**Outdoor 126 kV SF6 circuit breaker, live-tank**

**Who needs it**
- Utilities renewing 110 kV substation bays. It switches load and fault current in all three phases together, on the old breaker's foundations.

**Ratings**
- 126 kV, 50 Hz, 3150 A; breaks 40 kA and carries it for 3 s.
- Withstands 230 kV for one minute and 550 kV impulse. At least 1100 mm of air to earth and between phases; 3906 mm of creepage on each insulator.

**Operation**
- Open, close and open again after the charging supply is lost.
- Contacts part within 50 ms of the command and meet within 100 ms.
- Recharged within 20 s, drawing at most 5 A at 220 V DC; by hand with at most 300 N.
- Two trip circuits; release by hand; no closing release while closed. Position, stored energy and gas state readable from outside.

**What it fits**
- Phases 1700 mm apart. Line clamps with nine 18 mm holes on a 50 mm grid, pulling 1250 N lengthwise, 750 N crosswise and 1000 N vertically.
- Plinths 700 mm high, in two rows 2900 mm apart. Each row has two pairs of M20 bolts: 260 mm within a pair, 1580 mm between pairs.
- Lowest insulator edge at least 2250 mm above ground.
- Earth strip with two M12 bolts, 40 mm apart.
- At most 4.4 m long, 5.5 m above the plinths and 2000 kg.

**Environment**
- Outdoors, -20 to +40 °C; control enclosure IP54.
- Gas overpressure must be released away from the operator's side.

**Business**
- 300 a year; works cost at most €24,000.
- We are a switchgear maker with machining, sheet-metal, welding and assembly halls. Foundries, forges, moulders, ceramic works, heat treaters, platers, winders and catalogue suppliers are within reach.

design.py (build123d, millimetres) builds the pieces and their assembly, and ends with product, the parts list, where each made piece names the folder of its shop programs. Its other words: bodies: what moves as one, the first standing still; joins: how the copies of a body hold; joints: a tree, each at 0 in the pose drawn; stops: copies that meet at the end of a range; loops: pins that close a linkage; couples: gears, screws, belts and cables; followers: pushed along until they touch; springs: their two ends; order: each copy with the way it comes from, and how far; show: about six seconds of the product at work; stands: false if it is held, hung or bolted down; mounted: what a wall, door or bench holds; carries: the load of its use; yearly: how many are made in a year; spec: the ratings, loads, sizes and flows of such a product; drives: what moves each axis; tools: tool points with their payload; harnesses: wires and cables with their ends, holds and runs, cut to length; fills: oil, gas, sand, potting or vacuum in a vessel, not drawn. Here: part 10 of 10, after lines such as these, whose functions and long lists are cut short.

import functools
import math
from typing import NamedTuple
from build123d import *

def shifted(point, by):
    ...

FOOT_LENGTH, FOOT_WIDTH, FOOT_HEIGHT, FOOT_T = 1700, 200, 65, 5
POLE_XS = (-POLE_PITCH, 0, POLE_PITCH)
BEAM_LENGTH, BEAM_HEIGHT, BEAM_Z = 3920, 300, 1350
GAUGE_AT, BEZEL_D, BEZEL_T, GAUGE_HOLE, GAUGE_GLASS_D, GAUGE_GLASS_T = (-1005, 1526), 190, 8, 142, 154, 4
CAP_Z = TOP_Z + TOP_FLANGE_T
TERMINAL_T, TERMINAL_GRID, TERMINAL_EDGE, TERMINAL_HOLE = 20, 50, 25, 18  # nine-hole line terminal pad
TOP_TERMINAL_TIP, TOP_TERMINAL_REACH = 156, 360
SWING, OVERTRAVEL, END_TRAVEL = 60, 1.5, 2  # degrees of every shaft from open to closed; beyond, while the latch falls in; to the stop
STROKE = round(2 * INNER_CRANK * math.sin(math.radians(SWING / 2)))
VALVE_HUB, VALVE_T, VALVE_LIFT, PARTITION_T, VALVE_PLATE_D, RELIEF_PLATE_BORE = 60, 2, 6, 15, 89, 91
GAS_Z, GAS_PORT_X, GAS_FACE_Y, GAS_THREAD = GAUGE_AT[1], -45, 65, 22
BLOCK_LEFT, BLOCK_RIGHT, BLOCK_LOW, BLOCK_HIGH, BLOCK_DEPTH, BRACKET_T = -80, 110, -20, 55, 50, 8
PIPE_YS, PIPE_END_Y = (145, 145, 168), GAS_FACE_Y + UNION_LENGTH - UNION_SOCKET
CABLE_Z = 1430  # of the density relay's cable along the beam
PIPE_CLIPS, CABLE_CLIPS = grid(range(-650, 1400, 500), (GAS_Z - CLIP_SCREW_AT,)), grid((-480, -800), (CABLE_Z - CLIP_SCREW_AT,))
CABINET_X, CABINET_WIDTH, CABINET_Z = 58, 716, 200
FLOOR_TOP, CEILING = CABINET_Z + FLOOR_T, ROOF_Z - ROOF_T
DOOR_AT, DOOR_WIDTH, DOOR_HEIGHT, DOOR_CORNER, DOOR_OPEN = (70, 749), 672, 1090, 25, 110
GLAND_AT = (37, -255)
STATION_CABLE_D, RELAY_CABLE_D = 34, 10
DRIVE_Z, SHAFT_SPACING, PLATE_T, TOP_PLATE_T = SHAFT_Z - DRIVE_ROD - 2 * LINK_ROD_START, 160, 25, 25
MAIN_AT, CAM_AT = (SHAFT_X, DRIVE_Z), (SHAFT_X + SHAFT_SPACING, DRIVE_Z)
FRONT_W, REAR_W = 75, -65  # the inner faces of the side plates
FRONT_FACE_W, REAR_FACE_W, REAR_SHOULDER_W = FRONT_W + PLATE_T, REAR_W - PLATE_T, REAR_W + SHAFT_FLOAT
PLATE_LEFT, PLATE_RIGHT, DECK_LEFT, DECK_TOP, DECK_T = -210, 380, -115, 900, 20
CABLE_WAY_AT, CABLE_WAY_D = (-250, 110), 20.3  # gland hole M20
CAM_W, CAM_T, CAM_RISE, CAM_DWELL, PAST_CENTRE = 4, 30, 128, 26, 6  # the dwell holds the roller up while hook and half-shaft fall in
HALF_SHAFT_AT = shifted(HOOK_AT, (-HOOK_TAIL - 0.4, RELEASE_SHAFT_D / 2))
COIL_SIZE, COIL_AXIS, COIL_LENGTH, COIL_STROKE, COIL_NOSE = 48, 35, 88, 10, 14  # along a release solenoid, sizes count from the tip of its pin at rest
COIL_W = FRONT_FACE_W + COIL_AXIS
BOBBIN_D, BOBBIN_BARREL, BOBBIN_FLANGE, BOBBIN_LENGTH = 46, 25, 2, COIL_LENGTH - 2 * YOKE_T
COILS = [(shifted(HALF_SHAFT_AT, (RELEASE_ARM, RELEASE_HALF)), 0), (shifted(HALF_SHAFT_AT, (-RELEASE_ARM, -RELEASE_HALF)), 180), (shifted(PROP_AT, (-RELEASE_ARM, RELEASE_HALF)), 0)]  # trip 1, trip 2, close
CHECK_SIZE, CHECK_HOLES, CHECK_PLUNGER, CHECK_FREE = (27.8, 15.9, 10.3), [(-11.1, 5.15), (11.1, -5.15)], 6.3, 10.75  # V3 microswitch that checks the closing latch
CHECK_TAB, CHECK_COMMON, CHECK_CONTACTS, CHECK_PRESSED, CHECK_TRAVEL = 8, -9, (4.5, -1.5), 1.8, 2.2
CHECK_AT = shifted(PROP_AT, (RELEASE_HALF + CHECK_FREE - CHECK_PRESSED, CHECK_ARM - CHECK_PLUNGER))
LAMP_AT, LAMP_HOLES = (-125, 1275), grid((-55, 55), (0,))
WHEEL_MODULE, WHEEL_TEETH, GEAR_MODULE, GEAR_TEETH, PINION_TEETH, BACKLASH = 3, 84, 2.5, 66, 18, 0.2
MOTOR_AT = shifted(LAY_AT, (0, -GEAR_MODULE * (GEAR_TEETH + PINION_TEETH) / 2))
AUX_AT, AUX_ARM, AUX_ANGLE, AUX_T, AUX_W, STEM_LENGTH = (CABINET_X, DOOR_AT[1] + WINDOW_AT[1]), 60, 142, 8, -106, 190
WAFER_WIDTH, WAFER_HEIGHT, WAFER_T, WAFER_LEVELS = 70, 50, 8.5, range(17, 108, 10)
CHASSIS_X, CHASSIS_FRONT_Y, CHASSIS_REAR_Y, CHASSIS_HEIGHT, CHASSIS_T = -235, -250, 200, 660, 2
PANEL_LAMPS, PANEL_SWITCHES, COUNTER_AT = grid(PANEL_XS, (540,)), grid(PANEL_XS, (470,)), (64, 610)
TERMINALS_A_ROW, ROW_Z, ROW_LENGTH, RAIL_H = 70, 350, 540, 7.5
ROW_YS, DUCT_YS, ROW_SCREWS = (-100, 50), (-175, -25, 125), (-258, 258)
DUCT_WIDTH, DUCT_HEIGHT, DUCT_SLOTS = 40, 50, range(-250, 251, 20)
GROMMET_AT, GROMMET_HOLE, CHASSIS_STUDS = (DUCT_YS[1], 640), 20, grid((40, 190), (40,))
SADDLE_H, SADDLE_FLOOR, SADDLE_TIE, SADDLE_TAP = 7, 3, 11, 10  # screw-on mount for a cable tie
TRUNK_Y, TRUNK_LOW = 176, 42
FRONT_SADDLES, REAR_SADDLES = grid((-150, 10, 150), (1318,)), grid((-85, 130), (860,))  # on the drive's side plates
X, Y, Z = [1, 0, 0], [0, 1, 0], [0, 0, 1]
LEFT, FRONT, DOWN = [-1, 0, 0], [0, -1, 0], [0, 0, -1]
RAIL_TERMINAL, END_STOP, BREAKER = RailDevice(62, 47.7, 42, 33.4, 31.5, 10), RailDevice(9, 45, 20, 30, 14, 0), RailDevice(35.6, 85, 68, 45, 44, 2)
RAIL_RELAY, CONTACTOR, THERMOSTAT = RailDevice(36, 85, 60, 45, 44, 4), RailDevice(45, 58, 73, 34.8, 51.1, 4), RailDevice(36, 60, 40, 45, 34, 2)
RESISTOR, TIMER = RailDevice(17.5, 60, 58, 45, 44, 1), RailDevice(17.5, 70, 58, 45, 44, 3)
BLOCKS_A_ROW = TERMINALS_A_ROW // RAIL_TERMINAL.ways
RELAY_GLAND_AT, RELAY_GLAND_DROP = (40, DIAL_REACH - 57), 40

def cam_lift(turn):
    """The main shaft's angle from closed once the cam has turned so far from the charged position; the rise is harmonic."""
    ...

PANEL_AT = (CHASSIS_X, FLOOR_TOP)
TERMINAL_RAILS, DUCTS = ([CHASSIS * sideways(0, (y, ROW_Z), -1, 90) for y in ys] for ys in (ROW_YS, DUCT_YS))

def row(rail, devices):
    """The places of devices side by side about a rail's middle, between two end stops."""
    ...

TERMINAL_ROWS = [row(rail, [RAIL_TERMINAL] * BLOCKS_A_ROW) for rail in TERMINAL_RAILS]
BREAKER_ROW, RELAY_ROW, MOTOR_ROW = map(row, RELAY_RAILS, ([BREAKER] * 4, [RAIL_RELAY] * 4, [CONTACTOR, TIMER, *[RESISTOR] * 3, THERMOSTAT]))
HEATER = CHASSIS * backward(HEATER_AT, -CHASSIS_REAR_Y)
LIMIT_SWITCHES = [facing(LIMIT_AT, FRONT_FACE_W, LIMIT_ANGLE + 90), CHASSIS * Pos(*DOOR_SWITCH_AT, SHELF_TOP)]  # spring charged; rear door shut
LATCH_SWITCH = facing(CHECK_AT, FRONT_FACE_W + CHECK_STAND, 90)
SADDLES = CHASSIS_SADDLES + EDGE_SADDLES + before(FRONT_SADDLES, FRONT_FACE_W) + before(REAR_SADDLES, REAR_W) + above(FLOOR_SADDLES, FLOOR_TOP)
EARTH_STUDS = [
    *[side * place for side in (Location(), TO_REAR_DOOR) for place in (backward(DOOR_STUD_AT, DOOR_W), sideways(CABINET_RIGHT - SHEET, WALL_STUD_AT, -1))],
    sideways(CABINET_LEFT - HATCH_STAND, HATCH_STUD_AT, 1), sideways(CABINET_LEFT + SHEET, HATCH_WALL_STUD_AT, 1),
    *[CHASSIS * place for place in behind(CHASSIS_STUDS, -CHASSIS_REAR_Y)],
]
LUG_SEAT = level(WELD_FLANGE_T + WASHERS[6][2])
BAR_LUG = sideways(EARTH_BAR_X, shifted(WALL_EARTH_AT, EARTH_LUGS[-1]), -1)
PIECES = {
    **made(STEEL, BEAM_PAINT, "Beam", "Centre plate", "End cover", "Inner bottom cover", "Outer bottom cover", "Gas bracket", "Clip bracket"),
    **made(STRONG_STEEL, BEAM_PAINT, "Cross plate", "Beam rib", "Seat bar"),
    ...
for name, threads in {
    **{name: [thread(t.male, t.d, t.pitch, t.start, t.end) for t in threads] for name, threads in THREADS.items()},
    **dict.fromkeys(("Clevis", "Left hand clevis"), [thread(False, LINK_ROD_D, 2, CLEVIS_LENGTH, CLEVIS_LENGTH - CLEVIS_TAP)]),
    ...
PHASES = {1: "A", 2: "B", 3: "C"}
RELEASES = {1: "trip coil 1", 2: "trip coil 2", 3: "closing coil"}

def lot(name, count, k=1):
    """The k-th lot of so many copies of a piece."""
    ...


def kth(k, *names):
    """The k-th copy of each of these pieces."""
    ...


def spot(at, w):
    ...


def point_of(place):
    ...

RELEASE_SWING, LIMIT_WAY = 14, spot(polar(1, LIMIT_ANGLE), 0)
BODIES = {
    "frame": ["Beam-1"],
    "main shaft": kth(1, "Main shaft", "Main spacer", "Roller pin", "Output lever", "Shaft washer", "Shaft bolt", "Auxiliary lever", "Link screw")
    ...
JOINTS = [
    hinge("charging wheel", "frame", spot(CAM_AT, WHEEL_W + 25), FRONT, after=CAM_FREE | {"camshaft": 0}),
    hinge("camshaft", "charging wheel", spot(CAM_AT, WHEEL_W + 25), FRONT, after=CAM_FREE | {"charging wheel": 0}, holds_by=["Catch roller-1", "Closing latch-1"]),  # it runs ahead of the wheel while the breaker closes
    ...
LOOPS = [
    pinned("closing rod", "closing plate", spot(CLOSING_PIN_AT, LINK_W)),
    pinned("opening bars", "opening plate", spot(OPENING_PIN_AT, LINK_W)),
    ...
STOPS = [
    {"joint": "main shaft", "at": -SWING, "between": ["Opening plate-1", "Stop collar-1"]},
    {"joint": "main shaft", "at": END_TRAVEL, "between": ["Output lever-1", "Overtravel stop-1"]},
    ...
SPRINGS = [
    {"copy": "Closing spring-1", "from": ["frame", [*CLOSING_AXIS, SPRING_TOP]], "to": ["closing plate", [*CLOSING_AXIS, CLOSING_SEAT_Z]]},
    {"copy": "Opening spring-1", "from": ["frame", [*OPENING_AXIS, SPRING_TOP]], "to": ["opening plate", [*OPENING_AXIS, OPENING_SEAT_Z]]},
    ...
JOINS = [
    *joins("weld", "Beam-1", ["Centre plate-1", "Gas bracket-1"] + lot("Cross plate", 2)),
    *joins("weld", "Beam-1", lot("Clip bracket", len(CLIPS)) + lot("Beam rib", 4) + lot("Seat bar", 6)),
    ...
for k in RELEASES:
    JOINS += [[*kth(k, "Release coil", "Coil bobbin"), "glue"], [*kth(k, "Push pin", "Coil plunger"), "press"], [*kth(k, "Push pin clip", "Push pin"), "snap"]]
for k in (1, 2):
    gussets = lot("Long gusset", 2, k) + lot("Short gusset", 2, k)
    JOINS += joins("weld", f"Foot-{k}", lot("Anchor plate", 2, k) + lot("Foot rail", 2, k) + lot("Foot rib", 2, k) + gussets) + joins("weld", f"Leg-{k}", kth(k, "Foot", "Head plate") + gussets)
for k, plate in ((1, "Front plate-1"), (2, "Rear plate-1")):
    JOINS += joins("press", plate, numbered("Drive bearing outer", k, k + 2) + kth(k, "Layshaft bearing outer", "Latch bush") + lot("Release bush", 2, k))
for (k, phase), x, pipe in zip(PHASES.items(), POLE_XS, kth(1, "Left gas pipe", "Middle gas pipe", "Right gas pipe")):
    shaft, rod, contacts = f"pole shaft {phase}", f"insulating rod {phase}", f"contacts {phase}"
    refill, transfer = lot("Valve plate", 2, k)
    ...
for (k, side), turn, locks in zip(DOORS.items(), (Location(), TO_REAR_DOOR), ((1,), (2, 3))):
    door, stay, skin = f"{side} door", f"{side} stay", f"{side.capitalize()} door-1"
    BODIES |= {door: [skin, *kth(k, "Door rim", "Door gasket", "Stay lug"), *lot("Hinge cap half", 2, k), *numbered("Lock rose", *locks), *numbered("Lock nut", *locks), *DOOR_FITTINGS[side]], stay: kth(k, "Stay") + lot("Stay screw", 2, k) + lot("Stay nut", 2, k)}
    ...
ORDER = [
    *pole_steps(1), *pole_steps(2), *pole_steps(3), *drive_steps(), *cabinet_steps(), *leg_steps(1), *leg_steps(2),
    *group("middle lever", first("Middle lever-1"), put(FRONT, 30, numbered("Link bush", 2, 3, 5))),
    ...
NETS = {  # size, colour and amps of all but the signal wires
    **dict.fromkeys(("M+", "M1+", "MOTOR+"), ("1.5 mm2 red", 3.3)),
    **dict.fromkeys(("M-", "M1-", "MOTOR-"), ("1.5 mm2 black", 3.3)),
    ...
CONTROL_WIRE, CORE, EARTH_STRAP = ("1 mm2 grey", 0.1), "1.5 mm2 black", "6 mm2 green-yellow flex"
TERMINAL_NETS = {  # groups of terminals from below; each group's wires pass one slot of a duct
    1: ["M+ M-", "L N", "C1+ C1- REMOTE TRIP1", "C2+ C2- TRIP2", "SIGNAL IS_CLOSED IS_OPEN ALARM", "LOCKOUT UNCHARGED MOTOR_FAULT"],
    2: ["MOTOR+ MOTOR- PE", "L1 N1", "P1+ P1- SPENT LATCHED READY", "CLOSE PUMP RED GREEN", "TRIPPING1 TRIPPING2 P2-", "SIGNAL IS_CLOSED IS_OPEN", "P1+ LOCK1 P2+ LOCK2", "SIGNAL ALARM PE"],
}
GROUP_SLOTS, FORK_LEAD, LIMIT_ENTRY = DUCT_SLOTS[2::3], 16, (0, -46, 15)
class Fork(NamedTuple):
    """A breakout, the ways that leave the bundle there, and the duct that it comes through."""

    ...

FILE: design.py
class Harness:
    """Gathers ends, holds and runs. The pins of one net are wired in a chain, in the order of their ends; a second pin of one end has its own wire from the first."""

    def __init__(self, name, after):
        self.name, self.after, self.ends, self.holds, self.runs, self.nets, self.cables = name, after, {}, {}, [], {}, []

    def end(self, name, copy, out, pins, points, by="ferrule", **more):
        """pins: words pin=net, or - for a clamp that stays empty."""
        used = [(*word.split("="), list(point)) for word, point in zip(pins.split(), points) if word != "-"]
        middle = [sum(values) / len(used) for values in zip(*[point for _, _, point in used])]
        self.ends[name] = {**({"on": copy} if copy else {}), "by": by, "at": middle, "out": list(out), "pins": {pin: point for pin, _, point in used}, **more}
        for pin, net, _ in used:
            self.nets.setdefault(net, []).append(f"{name}.{pin}")
        return name

    def row_end(self, name, copy, at, out, row, pins, by="ferrule", pitch=4):
        count = len(pins.split())
        return self.end(name, copy, out, pins, [Vector(at) + Vector(row) * pitch * (k - (count - 1) / 2) for k in range(count)], by)

    def lug(self, name, copy, place, out):
        return self.end(name, copy, out, "1=PE", [place.position], "ring M6", row=list(place.z_axis.direction))

    def hold(self, at, along, **how):
        name = f"h{len(self.holds) + 1}"
        self.holds[name] = {"at": list(at), "along": list(along), **how}
        return name

    def tie(self, saddle, bundle):
        place = SADDLES[saddle - 1] * Pos(SADDLE_TIE, 0, SADDLE_H + bundle / 2)
        return self.hold(place.position, place.x_axis.direction, tie=f"Tie saddle-{saddle}")

    def terminals(self, row, side, groups, **more):
        """For each group: its slot, and the way from the duct on that side of the row to its terminals."""
        ways = {}
        for k in groups:
            nets, slot = TERMINAL_NETS[row][k].split(), GROUP_SLOTS[k]
            lowest = round(slot * RAIL_TERMINAL.ways / RAIL_TERMINAL.width + (TERMINALS_A_ROW - len(nets)) / 2) + 1
            mouths = [point_of(place * Pos(mouth)) for place in TERMINAL_ROWS[row - 1][1:-1] for mouth in RAIL_TERMINAL.mouths(side)][lowest - 1:]
            pins = " ".join(f"{n}={net}" for n, net in enumerate(nets, lowest))
            end = self.end(f"X{row}{'abcdefgh'[k]}", f"Rail terminal-{(row - 1) * BLOCKS_A_ROW + lowest // RAIL_TERMINAL.ways + 1}", [0, side, 0], pins, mouths, **more)
            ways[slot] = [in_duct(row + (side > 0), slot, -side * DUCT_WIDTH / 2), end]
        return ways

    def clamps(self, name, copy, place, device, side, pins):
        return self.end(name, copy, [0, 0, side], pins, [point_of(place * Pos(mouth)) for mouth in device.mouths(side)])

    def cable(self, kind, diameter, source, at, along):
        """A cable from an end to the place where its jacket is stripped; its cores go on from there."""
        cores = [[net, pins[-1].split(".")[1], str(k), "green-yellow" if net == "PE" else "black", NETS.get(net, CONTROL_WIRE)[1]] for k, (net, pins) in enumerate(self.nets.items(), 1)]
        for net, _, core, _, _ in cores:
            self.nets[net][-1] = f"cores.{core}"
        self.ends["cores"] = {"by": "strip", "at": at, "along": along}
        self.cables.append({"kind": kind, "d": diameter, "from": source, "to": "cores", "cores": cores})
        return "cores"

    def dress(self, *way):
        """A bundle that is bent by hand and tied: its ends, holds, points and forks in turn."""
        via, tied = [], {"dressed": True, "cover": "ties"}
        for k, station in enumerate(way, 1):
            if not isinstance(station, Fork):
                via.append(station)
            elif k == len(way) and len(station.branches) == 1:
                via += [station.at, *station.branches[0]]
            else:
                fork = self.hold(station.at, station.along)
                self.runs.append({"via": [*via, fork], **({"dressed": True, "in": station.duct} if station.duct else tied)})
                for branch in station.branches:
                    self.dress(fork, *branch)
                via = [fork]
        if len(via) > 1:
            self.runs.append({"via": via, **tied})

    def listing(self, only=None):
        """only: the size and colour of all its wires."""
        wires = []
        for net, pins in self.nets.items():
            size, amps = NETS.get(net, CONTROL_WIRE)
            for a, b in zip(pins, pins[1:]):
                source = pins[0] if a.split(".")[0] == b.split(".")[0] else a
                wires.append([net, source, b, only or (CORE if self.cables and net != "PE" else size), amps])
        return {"name": self.name, "after": self.after, "ends": self.ends, "holds": self.holds, "runs": self.runs, "wires": wires, "cables": self.cables}


def in_duct(duct, along, across=0):
    return point_of(DUCTS[duct - 1] * Pos(along, across, DUCT_HEIGHT / 2))


def duct_forks(duct, way, *sides):
    """The forks of a bundle that runs up (1) or down (-1) a duct."""
    slots = sorted({slot for side in sides for slot in side}, reverse=way < 0)
    return [Fork(in_duct(duct, slot - way * FORK_LEAD), [0, 0, way], [side[slot] for side in sides if slot in side], f"Wiring duct-{duct}" if k else None) for k, slot in enumerate(slots)]


def chassis_harness():
    loom = Harness("Chassis", "Panel nut-4")
    rows = loom.terminals(1, 1, range(6)), loom.terminals(2, -1, range(8))
    devices = {  # copy, place, sizes, upper and lower clamps
        "Q1": ("Miniature breaker-1", BREAKER_ROW[1], BREAKER, "1=M+ 3=M-", "2=M1+ 4=M1-"),
        "Q2": ("Miniature breaker-2", BREAKER_ROW[2], BREAKER, "1=C1+ 3=C1-", "2=P1+ 4=P1-"),
        "Q3": ("Miniature breaker-3", BREAKER_ROW[3], BREAKER, "1=C2+ 3=C2-", "2=P2+ 4=P2-"),
        "Q4": ("Miniature breaker-4", BREAKER_ROW[4], BREAKER, "1=L 3=N", "2=L1 4=N1"),
        "K1": ("Control relay-1", RELAY_ROW[1], RAIL_RELAY, "A1=LOCK1 11=PERMIT 21=TRIP1", "A2=P1- 12=R3 22=R1"),
        "K2": ("Control relay-2", RELAY_ROW[2], RAIL_RELAY, "A1=LOCK2 11=TRIP2 21=SIGNAL", "A2=P2- 12=R2 24=LOCKOUT"),
        "K3": ("Control relay-3", RELAY_ROW[3], RAIL_RELAY, "A1=PUMP 11=CLOSE", "A2=P1- 12=PERMIT 14=PUMP"),
        "K4": ("Control relay-4", RELAY_ROW[4], RAIL_RELAY, "A1=SPENT 11=CLOSING 21=SIGNAL", "A2=P1- 12=READY 24=UNCHARGED"),
        "KM": ("Motor contactor-1", MOTOR_ROW[1], CONTACTOR, "1=M1+ 3=M1- - A1=RUN", "2=MOTOR+ 4=MOTOR- - A2=P1-"),
        "KT": ("Run-time relay-1", MOTOR_ROW[2], TIMER, "A1=CHARGE 16=RUN 25=SIGNAL", "A2=P1- 15=CHARGE 28=MOTOR_FAULT"),
        "BT": ("Heater controller-1", MOTOR_ROW[6], THERMOSTAT, "L=L1 N=N1", "3=HEAT"),
        **{f"R{k}": (f"Coil resistor-{k}", MOTOR_ROW[2 + k], RESISTOR, f"1=R{k}", f"2={net}") for k, net in zip(RELEASES, ("TRIPPING1", "TRIPPING2", "CLOSING"))},
    }
    upper = [loom.clamps(f"{name} in", copy, place, sizes, 1, pins) for name, (copy, place, sizes, pins, _) in devices.items()]
    lower = [loom.clamps(f"{name} out", copy, place, sizes, -1, pins) for name, (copy, place, sizes, _, pins) in devices.items()]
    heater = loom.row_end("EH", "Heater-1", point_of(HEATER * Pos(55.5, 0, 15)), LEFT, Z, "L=HEAT N=N1 PE=PE", "lead")
    earth = loom.lug("PE", "Weld stud-7", EARTH_STUDS[6] * LUG_SEAT, LEFT)
    door = loom.row_end("SD", "Limit switch-2", point_of(LIMIT_SWITCHES[1] * Pos(LIMIT_ENTRY)), FRONT, X, "13=LATCHED 14=CHARGE", "screw")
    panel = [("H1", "Open lamp-1", "X1=GREEN X2=P1-"), ("H2", "Closed lamp-1", "X1=RED X2=P1-"), ("S1", "Selector body-1", "13=P1+ 14=LOCAL 23=REMOTE 24=CLOSE"), ("S2", "Selector body-2", "13=LOCAL 14=CLOSE 23=LOCAL 24=TRIP1")]
    backs = [[loom.row_end(name, copy, spot(shifted(PANEL_AT, at), -CHASSIS_FRONT_Y - 50), Y, X, pins)] for (name, copy, pins), at in zip(panel, PANEL_LAMPS + PANEL_SWITCHES)]
    counter = loom.row_end("PC", "Operation counter-1", spot(shifted(PANEL_AT, COUNTER_AT), -CHASSIS_FRONT_Y - 55), Y, X, "1=RED 2=P1-")
    x, y, low, top = CHASSIS_X - SADDLE_H - 9, CHASSIS_REAR_Y + 32, FLOOR_TOP + TRUNK_LOW, FLOOR_TOP + GROMMET_AT[1]

    def arm_along(z, ends):
        """A branch round the chassis's corner, and along between two rows of devices."""
        xs = [x + 52 + 36 * k for k in range(4)]
        forks = [Fork([at, y, z], X, [[end] for end in ends if at == max(v for v in xs if v < loom.ends[end]["at"][0] - FORK_LEAD)]) for at in xs]
        return [[x, y - 20, z - 10], [x + 20, y, z], *[fork for fork in forks if fork.branches]]

    def arm_fork(z, ends):
        return Fork([x, TRUNK_Y, z - 60], Z, [arm_along(z, ends)])

    loom.dress(backs[3][0], Fork([-200, -135, 715], Z, [backs[2]]), Fork([-220, -135, 770], Z, [*backs[:2], [counter]]), loom.tie(6, 9),
             [-220, -110, top], [-212, -45, top], [CHASSIS_X, GROMMET_AT[0], top], in_duct(2, ROW_LENGTH / 2), *duct_forks(2, -1, *rows),
             in_duct(2, -ROW_LENGTH / 2), [x, 15, low], loom.tie(1, 18), Fork([x, 130, low], Y, [[[x, CHASSIS_REAR_Y + 10, low], earth]]),
             Fork([x, TRUNK_Y, 285], Z, [[[x, CHASSIS_REAR_Y + 12, 310], heater]]), loom.tie(2, 18),
             arm_fork(425, lower[8:]), loom.tie(3, 18), arm_fork(556, lower[4:8] + upper[8:]), loom.tie(4, 18), arm_fork(702, lower[:4] + upper[4:8]), loom.tie(5, 11),
             Fork([x + 4, TRUNK_Y, 785], Z, [[[x + 4, TRUNK_Y, 860], [-210, TRUNK_Y, 885], [-80, 190, 885], door]]), *arm_along(845, upper[:4]))
    return loom.listing()


def drive_harness():
    loom = Harness("Drive", "Saddle screw-15")
    row = loom.terminals(2, 1, range(6), after="Cabinet bolt-6")
    limit = loom.row_end("SQ", "Limit switch-1", point_of(LIMIT_SWITCHES[0] * Pos(LIMIT_ENTRY)), LIMIT_WAY, Y, "21=P1+ 22=SPENT", "screw")
    tabs = (("SL common", (CHECK_COMMON, -CHECK_SIZE[1] / 2 - CHECK_TAB), X, "1=SPENT"), ("SL make", (CHECK_SIZE[0] / 2 + CHECK_TAB, CHECK_CONTACTS[1]), Z, "4=LATCHED"))
    common, make = (loom.row_end(name, "Latch switch-1", point_of(LATCH_SWITCH * Pos(*at, CHECK_SIZE[2] / 2)), out, Y, pin, "spade 4.8") for name, at, out, pin in tabs)
    contacts = ("11=READY 12=Y3 13=CLOSE 14=PUMP", "23=TRIPPING1 24=Y1", "33=TRIPPING2 34=Y2", "41=P1+ 42=GREEN 43=P1+ 44=RED", "51=SIGNAL 52=IS_OPEN 53=SIGNAL 54=IS_CLOSED")
    wafers = [[loom.row_end(f"QF{k}", "Auxiliary switch-1", spot(shifted(AUX_AT, (-WAFER_WIDTH / 2, 0)), REAR_W + z + WAFER_T / 2), LEFT, Z, pins, pitch=8)] for k, (pins, z) in enumerate(zip(contacts, WAFER_LEVELS[1::2]), 1)]
    coils = [loom.row_end(f"Y{k}", f"Release coil-{k}", spot(shifted(tip, ((1 - BOBBIN_D) / 2, -30 if angle else 60)), COIL_W), LEFT, Y, f"1=Y{k} 2={minus}", "lead")
             for k, (tip, angle), minus in zip(RELEASES, COILS, ("P1-", "P2-", "P1-"))]
    lamp = loom.row_end("EL", "Cabinet lamp-1", spot(shifted(LAMP_AT, (-25, -20)), FRONT_FACE_W + 15), DOWN, X, "L=L1 N=N1", "spring")
    motor = loom.row_end("M", "Motor case-1", spot(shifted(MOTOR_AT, (-73, -200)), REAR_W + 50), LEFT, Y, "A1=MOTOR+ A2=MOTOR- PE=PE", "screw")
    x, y, rear, edge = PLATE_LEFT - 12, -FRONT_W - PLATE_T / 2, -REAR_W - 14, PLATE_LEFT + 5
    high, low, deck, front = FRONT_SADDLES[0][1], REAR_SADDLES[0][1], DECK_TOP + 5, -COIL_W

    def branch(z, end):
        """It leaves the plate's edge, and turns round onto its face."""
        return Fork([x, y, z - 35], DOWN, [[[min(edge, loom.ends[end]["at"][0] - 27), front, z], end]])

    lower = [[edge + 5, -REAR_FACE_W, deck], [-140, rear, low + 10], loom.tie(16, 14), Fork([-40, rear, low], X, [[Fork([-20, 20, AUX_AT[1] + 35], DOWN, wafers)]]),
             loom.tie(17, 6), [170, 40, 800], [160, 15, 660], motor]
    latch = [[110, front + 8, high - 2], [125, front - 14, high - 4], Fork([140, front - 18, high - 4], X, [[make], [[185, front - 18, high - 25], [204, front - 10, CHECK_AT[1] + 5], common]])]
    along_top = [[CAM_AT[0] - 62, front + 12, high - 14], loom.tie(15, 6), Fork([125, -FRONT_FACE_W - 12, high], LEFT, [latch]), Fork([62, -FRONT_FACE_W - 12, high], LEFT, [[[50, front, high - 43], coils[2]]]), loom.tie(14, 8), loom.tie(13, 8), [edge, front + 10, high - 5]]
    down_edge = [[x, y - 8, high - 33], loom.tie(10, 8), branch(LAMP_AT[1] - 50, lamp), loom.tie(9, 9), branch(HALF_SHAFT_AT[1] + 56, coils[0]), branch(HALF_SHAFT_AT[1] - 49, coils[1]), loom.tie(8, 11)]
    loom.dress(limit, *along_top, *down_edge, [x, y + 28, deck + 10], [CHASSIS_X - 20, -REAR_FACE_W, deck], Fork(in_duct(3, 310), DOWN, [lower]), in_duct(3, ROW_LENGTH / 2), *duct_forks(3, -1, row))
    return loom.listing()

def density_cable():
    loom = Harness("Density relay cable", "Cabinet bolt-6")
    row = loom.terminals(2, 1, (6, 7))
    gland = spot(shifted(GAUGE_AT, (RELAY_GLAND_AT[0], -RELAY_GLAND_DROP)), BLOCK_DEPTH - GAS_FACE_Y + RELAY_GLAND_AT[1])
    relay = loom.row_end("KP", "Density relay-1", gland, DOWN, X, "1=SIGNAL 2=ALARM 3=P1+ 4=LOCK1 5=P2+ 6=LOCK2 PE=PE", "lead", 1)
    cores = loom.cable("7x1.5 control cable", RELAY_CABLE_D, relay, in_duct(3, 290, -8), DOWN)
    clips = [loom.hold([x, PIPE_YS[2], CABLE_Z], X, by=f"Pipe clip liner-{k}") for k, (x, _) in enumerate(CABLE_CLIPS, len(PIPE_CLIPS) + 1)]
    roof = loom.hold([*CABLE_WAY_AT, CEILING - 10], DOWN, by="Roof gland-1")
    loom.runs.append([relay, 455, [gland[0], -50, CABLE_Z], [gland[0] + 30, 130, CABLE_Z], clips[1], 322, clips[0], 290, roof, 131, loom.tie(12, RELAY_CABLE_D), 134, loom.tie(11, RELAY_CABLE_D), 265, cores])
    loom.dress(cores, *duct_forks(3, -1, row))
    return loom.listing()


def station_cable():
    """It goes on outside from the gland's mouth."""
    loom = Harness("Station cable", "Chassis nut-4")
    row = loom.terminals(1, -1, range(6))
    pins = " ".join(f"{k}={net}" for k, net in enumerate(loom.nets, 1))
    station = loom.row_end("station", None, [*GLAND_AT, CABINET_Z - 44], Z, X, pins, "open", 1)
    cores = loom.cable("37x1.5 armoured control cable", STATION_CABLE_D, station, [*GLAND_AT, FLOOR_TOP + 50], Z)
    x, y, low = CHASSIS_X - DUCT_HEIGHT / 2, CHASSIS_FRONT_Y - 15, FLOOR_TOP + TRUNK_LOW
    loom.runs.append([station, 29, loom.hold([*GLAND_AT, CABINET_Z - 15], Z, by="Floor gland-1"), 67, cores])
    loom.dress(cores, [GLAND_AT[0] - 10, y, 300], [-40, y, 300], [-100, y, low], loom.tie(7, 15), [x, y, low], [x, DUCT_YS[0] - 10, low], in_duct(1, -ROW_LENGTH / 2), *duct_forks(1, 1, row))
    return loom.listing()


def chassis_earth():
    loom = Harness("Chassis earth", "Earth bar screw-1")
    loom.dress(loom.lug("E8", "Weld stud-8", EARTH_STUDS[7] * LUG_SEAT, X), loom.tie(18, 5), loom.tie(19, 5), loom.lug("bar", "Earth bar-1", BAR_LUG, DOWN))
    return loom.listing(EARTH_STRAP)


def earth_strap(name, after, studs, length, sag):
    """It hangs in a loop between two studs."""
    loom = Harness(name, after)
    first_lug, last_lug = (loom.lug(f"E{k}", f"Weld stud-{k}", EARTH_STUDS[k - 1] * LUG_SEAT, DOWN) for k in studs)
    loom.runs.append([first_lug, length, sag, last_lug])
    return loom.listing(EARTH_STRAP)


HARNESSES = [
    chassis_harness(),
    drive_harness(),
    density_cable(),
    station_cable(),
    chassis_earth(),
    earth_strap("Front door earth", "Stay nut-2", (1, 2), 275, [350, -280, 830]),
    earth_strap("Rear door earth", "Stay nut-4", (3, 4), 275, [-234, 280, 830]),
    earth_strap("Hatch earth", "Hatch seal-1", (5, 6), 300, [-280, 200, 1050]),
]


# ======== Product


def valves(kind, lift):
    return {f"{kind} valve {phase}": lift for phase in PHASES.values()}


SPENT_AT = 180 - PAST_CENTRE
CLOSING_STROKE = [{"move": {"charging wheel": 0, "camshaft": turn, "main shaft": max(cam_lift(turn) + 0.3, -SWING), **valves("refill", VALVE_LIFT)}, "seconds": 0.08, "steady": True} for turn in (CAM_RISE * k / 12 for k in range(1, 13))]

product = {
    "name": "Outdoor 126 kV SF6 circuit breaker",
    "yearly": 300,
    "pieces": PIECES,
    "bodies": BODIES,
    "joins": JOINS,
    "joints": JOINTS,
    "loops": LOOPS,
    "stops": STOPS,
    "springs": SPRINGS,
    "couples": [
        {"follows": "layshaft", "drive": "charging wheel", "ratio": -WHEEL_TEETH / PINION_TEETH, "between": ["Lay pinion-1", "Charging wheel-1"]},
        {"follows": "motor", "drive": "layshaft", "ratio": -GEAR_TEETH / PINION_TEETH, "between": ["Motor pinion-1", "Lay gear-1"]},
    ],
    "followers": [
        {"joint": "half shaft", "between": ["Trip lever-1", "Push pin-1", "Push pin-2", "Push rod-1"], "toward": -1},
        {"joint": "closing latch", "between": ["Release lever-1", "Push pin-3", "Push rod-2"], "toward": -1},
        {"joint": "interlock", "between": ["Interlock lever-1", "Main shaft-1", "Latch stop arm-1"], "toward": -1},  # after a closing it rides on the arm's tip until the latch has dropped
        {"joint": "trip latch", "between": ["Trip latch-1", "Cam roller-1", "Reset stop-1"], "toward": -1},
        {"joint": "reset damper", "between": ["Reset damper rod-1", "Trip latch-1"], "toward": -1},
        {"joint": "pawl", "between": ["Pawl-1", "Ratchet disc-1", "Pawl lifter-1"], "toward": -1},
        {"joint": "buffer", "between": ["Buffer rod-1", "Opening plate-1"], "toward": -1},
        {"joint": "damper", "between": ["Damper rod-1", "Closing plate-1"], "toward": -1},
        {"joint": "limit switch", "between": ["Limit switch plunger-1", "Spring crank-1"], "toward": -1},
        {"joint": "door switch", "between": ["Limit switch plunger-2", "Door striker-1"], "toward": -1},
        {"joint": "latch switch", "between": ["Latch switch plunger-1", "Release lever-1"], "toward": -1},
    ],
    "drives": [
        {"joint": "charging wheel", "by": ["Motor case-1", "Motor shaft-1"], "rated": 1050, "peak": 2100, "speed": 26, "brake": True},  # the brake is the gear motor's backstop
        *[{"joint": name, "by": kth(k, "Release coil", "Coil plunger"), "rated": 110, "peak": 170, "speed": 1000, "brake": False} for k, name in RELEASES.items()],
    ],
    "tools": [{"on": f"Top terminal-{k}", "at": [x, TERMINAL_EDGE + TERMINAL_GRID - TOP_TERMINAL_REACH, CAP_Z + TERMINAL_T], "payload_kg": 100} for k, x in zip(PHASES, POLE_XS)],
    "carries": [{"on": [f"Top terminal-{k}"], "newtons": 1000} for k in PHASES],
    "fills": [{"in": f"{vessel} porcelain-{k}", "of": "SF6 gas", "litres": litres} for k in PHASES for vessel, litres in (("Support", 45), ("Interrupter", 55))],
    "stands": False,
    "mounted": lot("Anchor plate", 4),
    "order": ORDER,
    "harnesses": HARNESSES,
    "show": [
        {"move": {"handle 1": 90, "handle 2": 90, "handle 3": 90}, "seconds": 0.4},
        {"move": {"front door": DOOR_OPEN, "rear door": DOOR_OPEN}, "seconds": 1.2},
        {"move": {"trip coil 1": COIL_STROKE, "open-close switch": -45}, "seconds": 0.3},
        {"move": {"main shaft": -SWING, **valves("transfer", VALVE_LIFT)}, "seconds": 0.6},
        {"move": {"closing coil": COIL_STROKE, "open-close switch": 45, **valves("transfer", 0)}, "seconds": 0.5},  # the trip coil is dead by now; its plunger stays down while the hook's tail keeps the half-shaft turned
        *CLOSING_STROKE,
        {"move": {"charging wheel": 0, "camshaft": SPENT_AT, "trip coil 1": 0, **valves("refill", 0)}, "seconds": 0.2, "steady": True},
        {"move": {"main shaft": 0, "closing coil": 0, "open-close switch": 0}, "seconds": 0.15},
        {"move": {"rear door": 0}, "seconds": 0.5},  # its switch lets the motor run
        {"move": {"charging wheel": SPENT_AT, "camshaft": 0}, "seconds": 0.8, "steady": True},
        {"move": {"charging wheel": 360, "camshaft": 0}, "seconds": 1.5, "steady": True},
    ],
    "spec": {
        "grams": 1500000,
        "size": [BEAM_LENGTH, FOOT_LENGTH, 4720],
        "volts": 126000, "amps": 3150, "hz": 50, "ka": 40, "bil_kv": 550, "watts_lost": 1200, "cooling": "natural", "ip": "IP54",
        "mates": [["Terminal rail-1", "DIN rail"], ["Relay rail-1", "DIN rail"], ["Cabinet floor-1", "gland hole M63"], ["Roof-1", "gland hole M20"], ["Control chassis-1", "22 mm hole"], ["Earth clamp-1", "bar end 40"]],
        "work": [{"drive": "main shaft", "by": "spring", "out": "contacts B", "travel": STROKE}],
        "hot": {"Heater-1": 70},
        "flows": [{"of": "SF6 gas", "bar": 6, "in": spot(GAUGE_AT, -GAS_FACE_Y - 30), "out": [POLE_XS[0] + GAS_PORT_X, GAS_FACE_Y, GAS_Z], "bore": 6}],
        "swap": {"pull": Z, "grip": "Lifting eye-2", "release": "four bolts, the lever's pinch bolt, the vent tube and the gas coupling", "live": False, "tools": True},
        "loads": [{"in": "Support porcelain-2", "bar": 6}, {"on": "Top terminal-2", "newtons": 1250, "way": FRONT}, {"on": "Top terminal-2", "newtons": 750, "way": X}],
    },
}
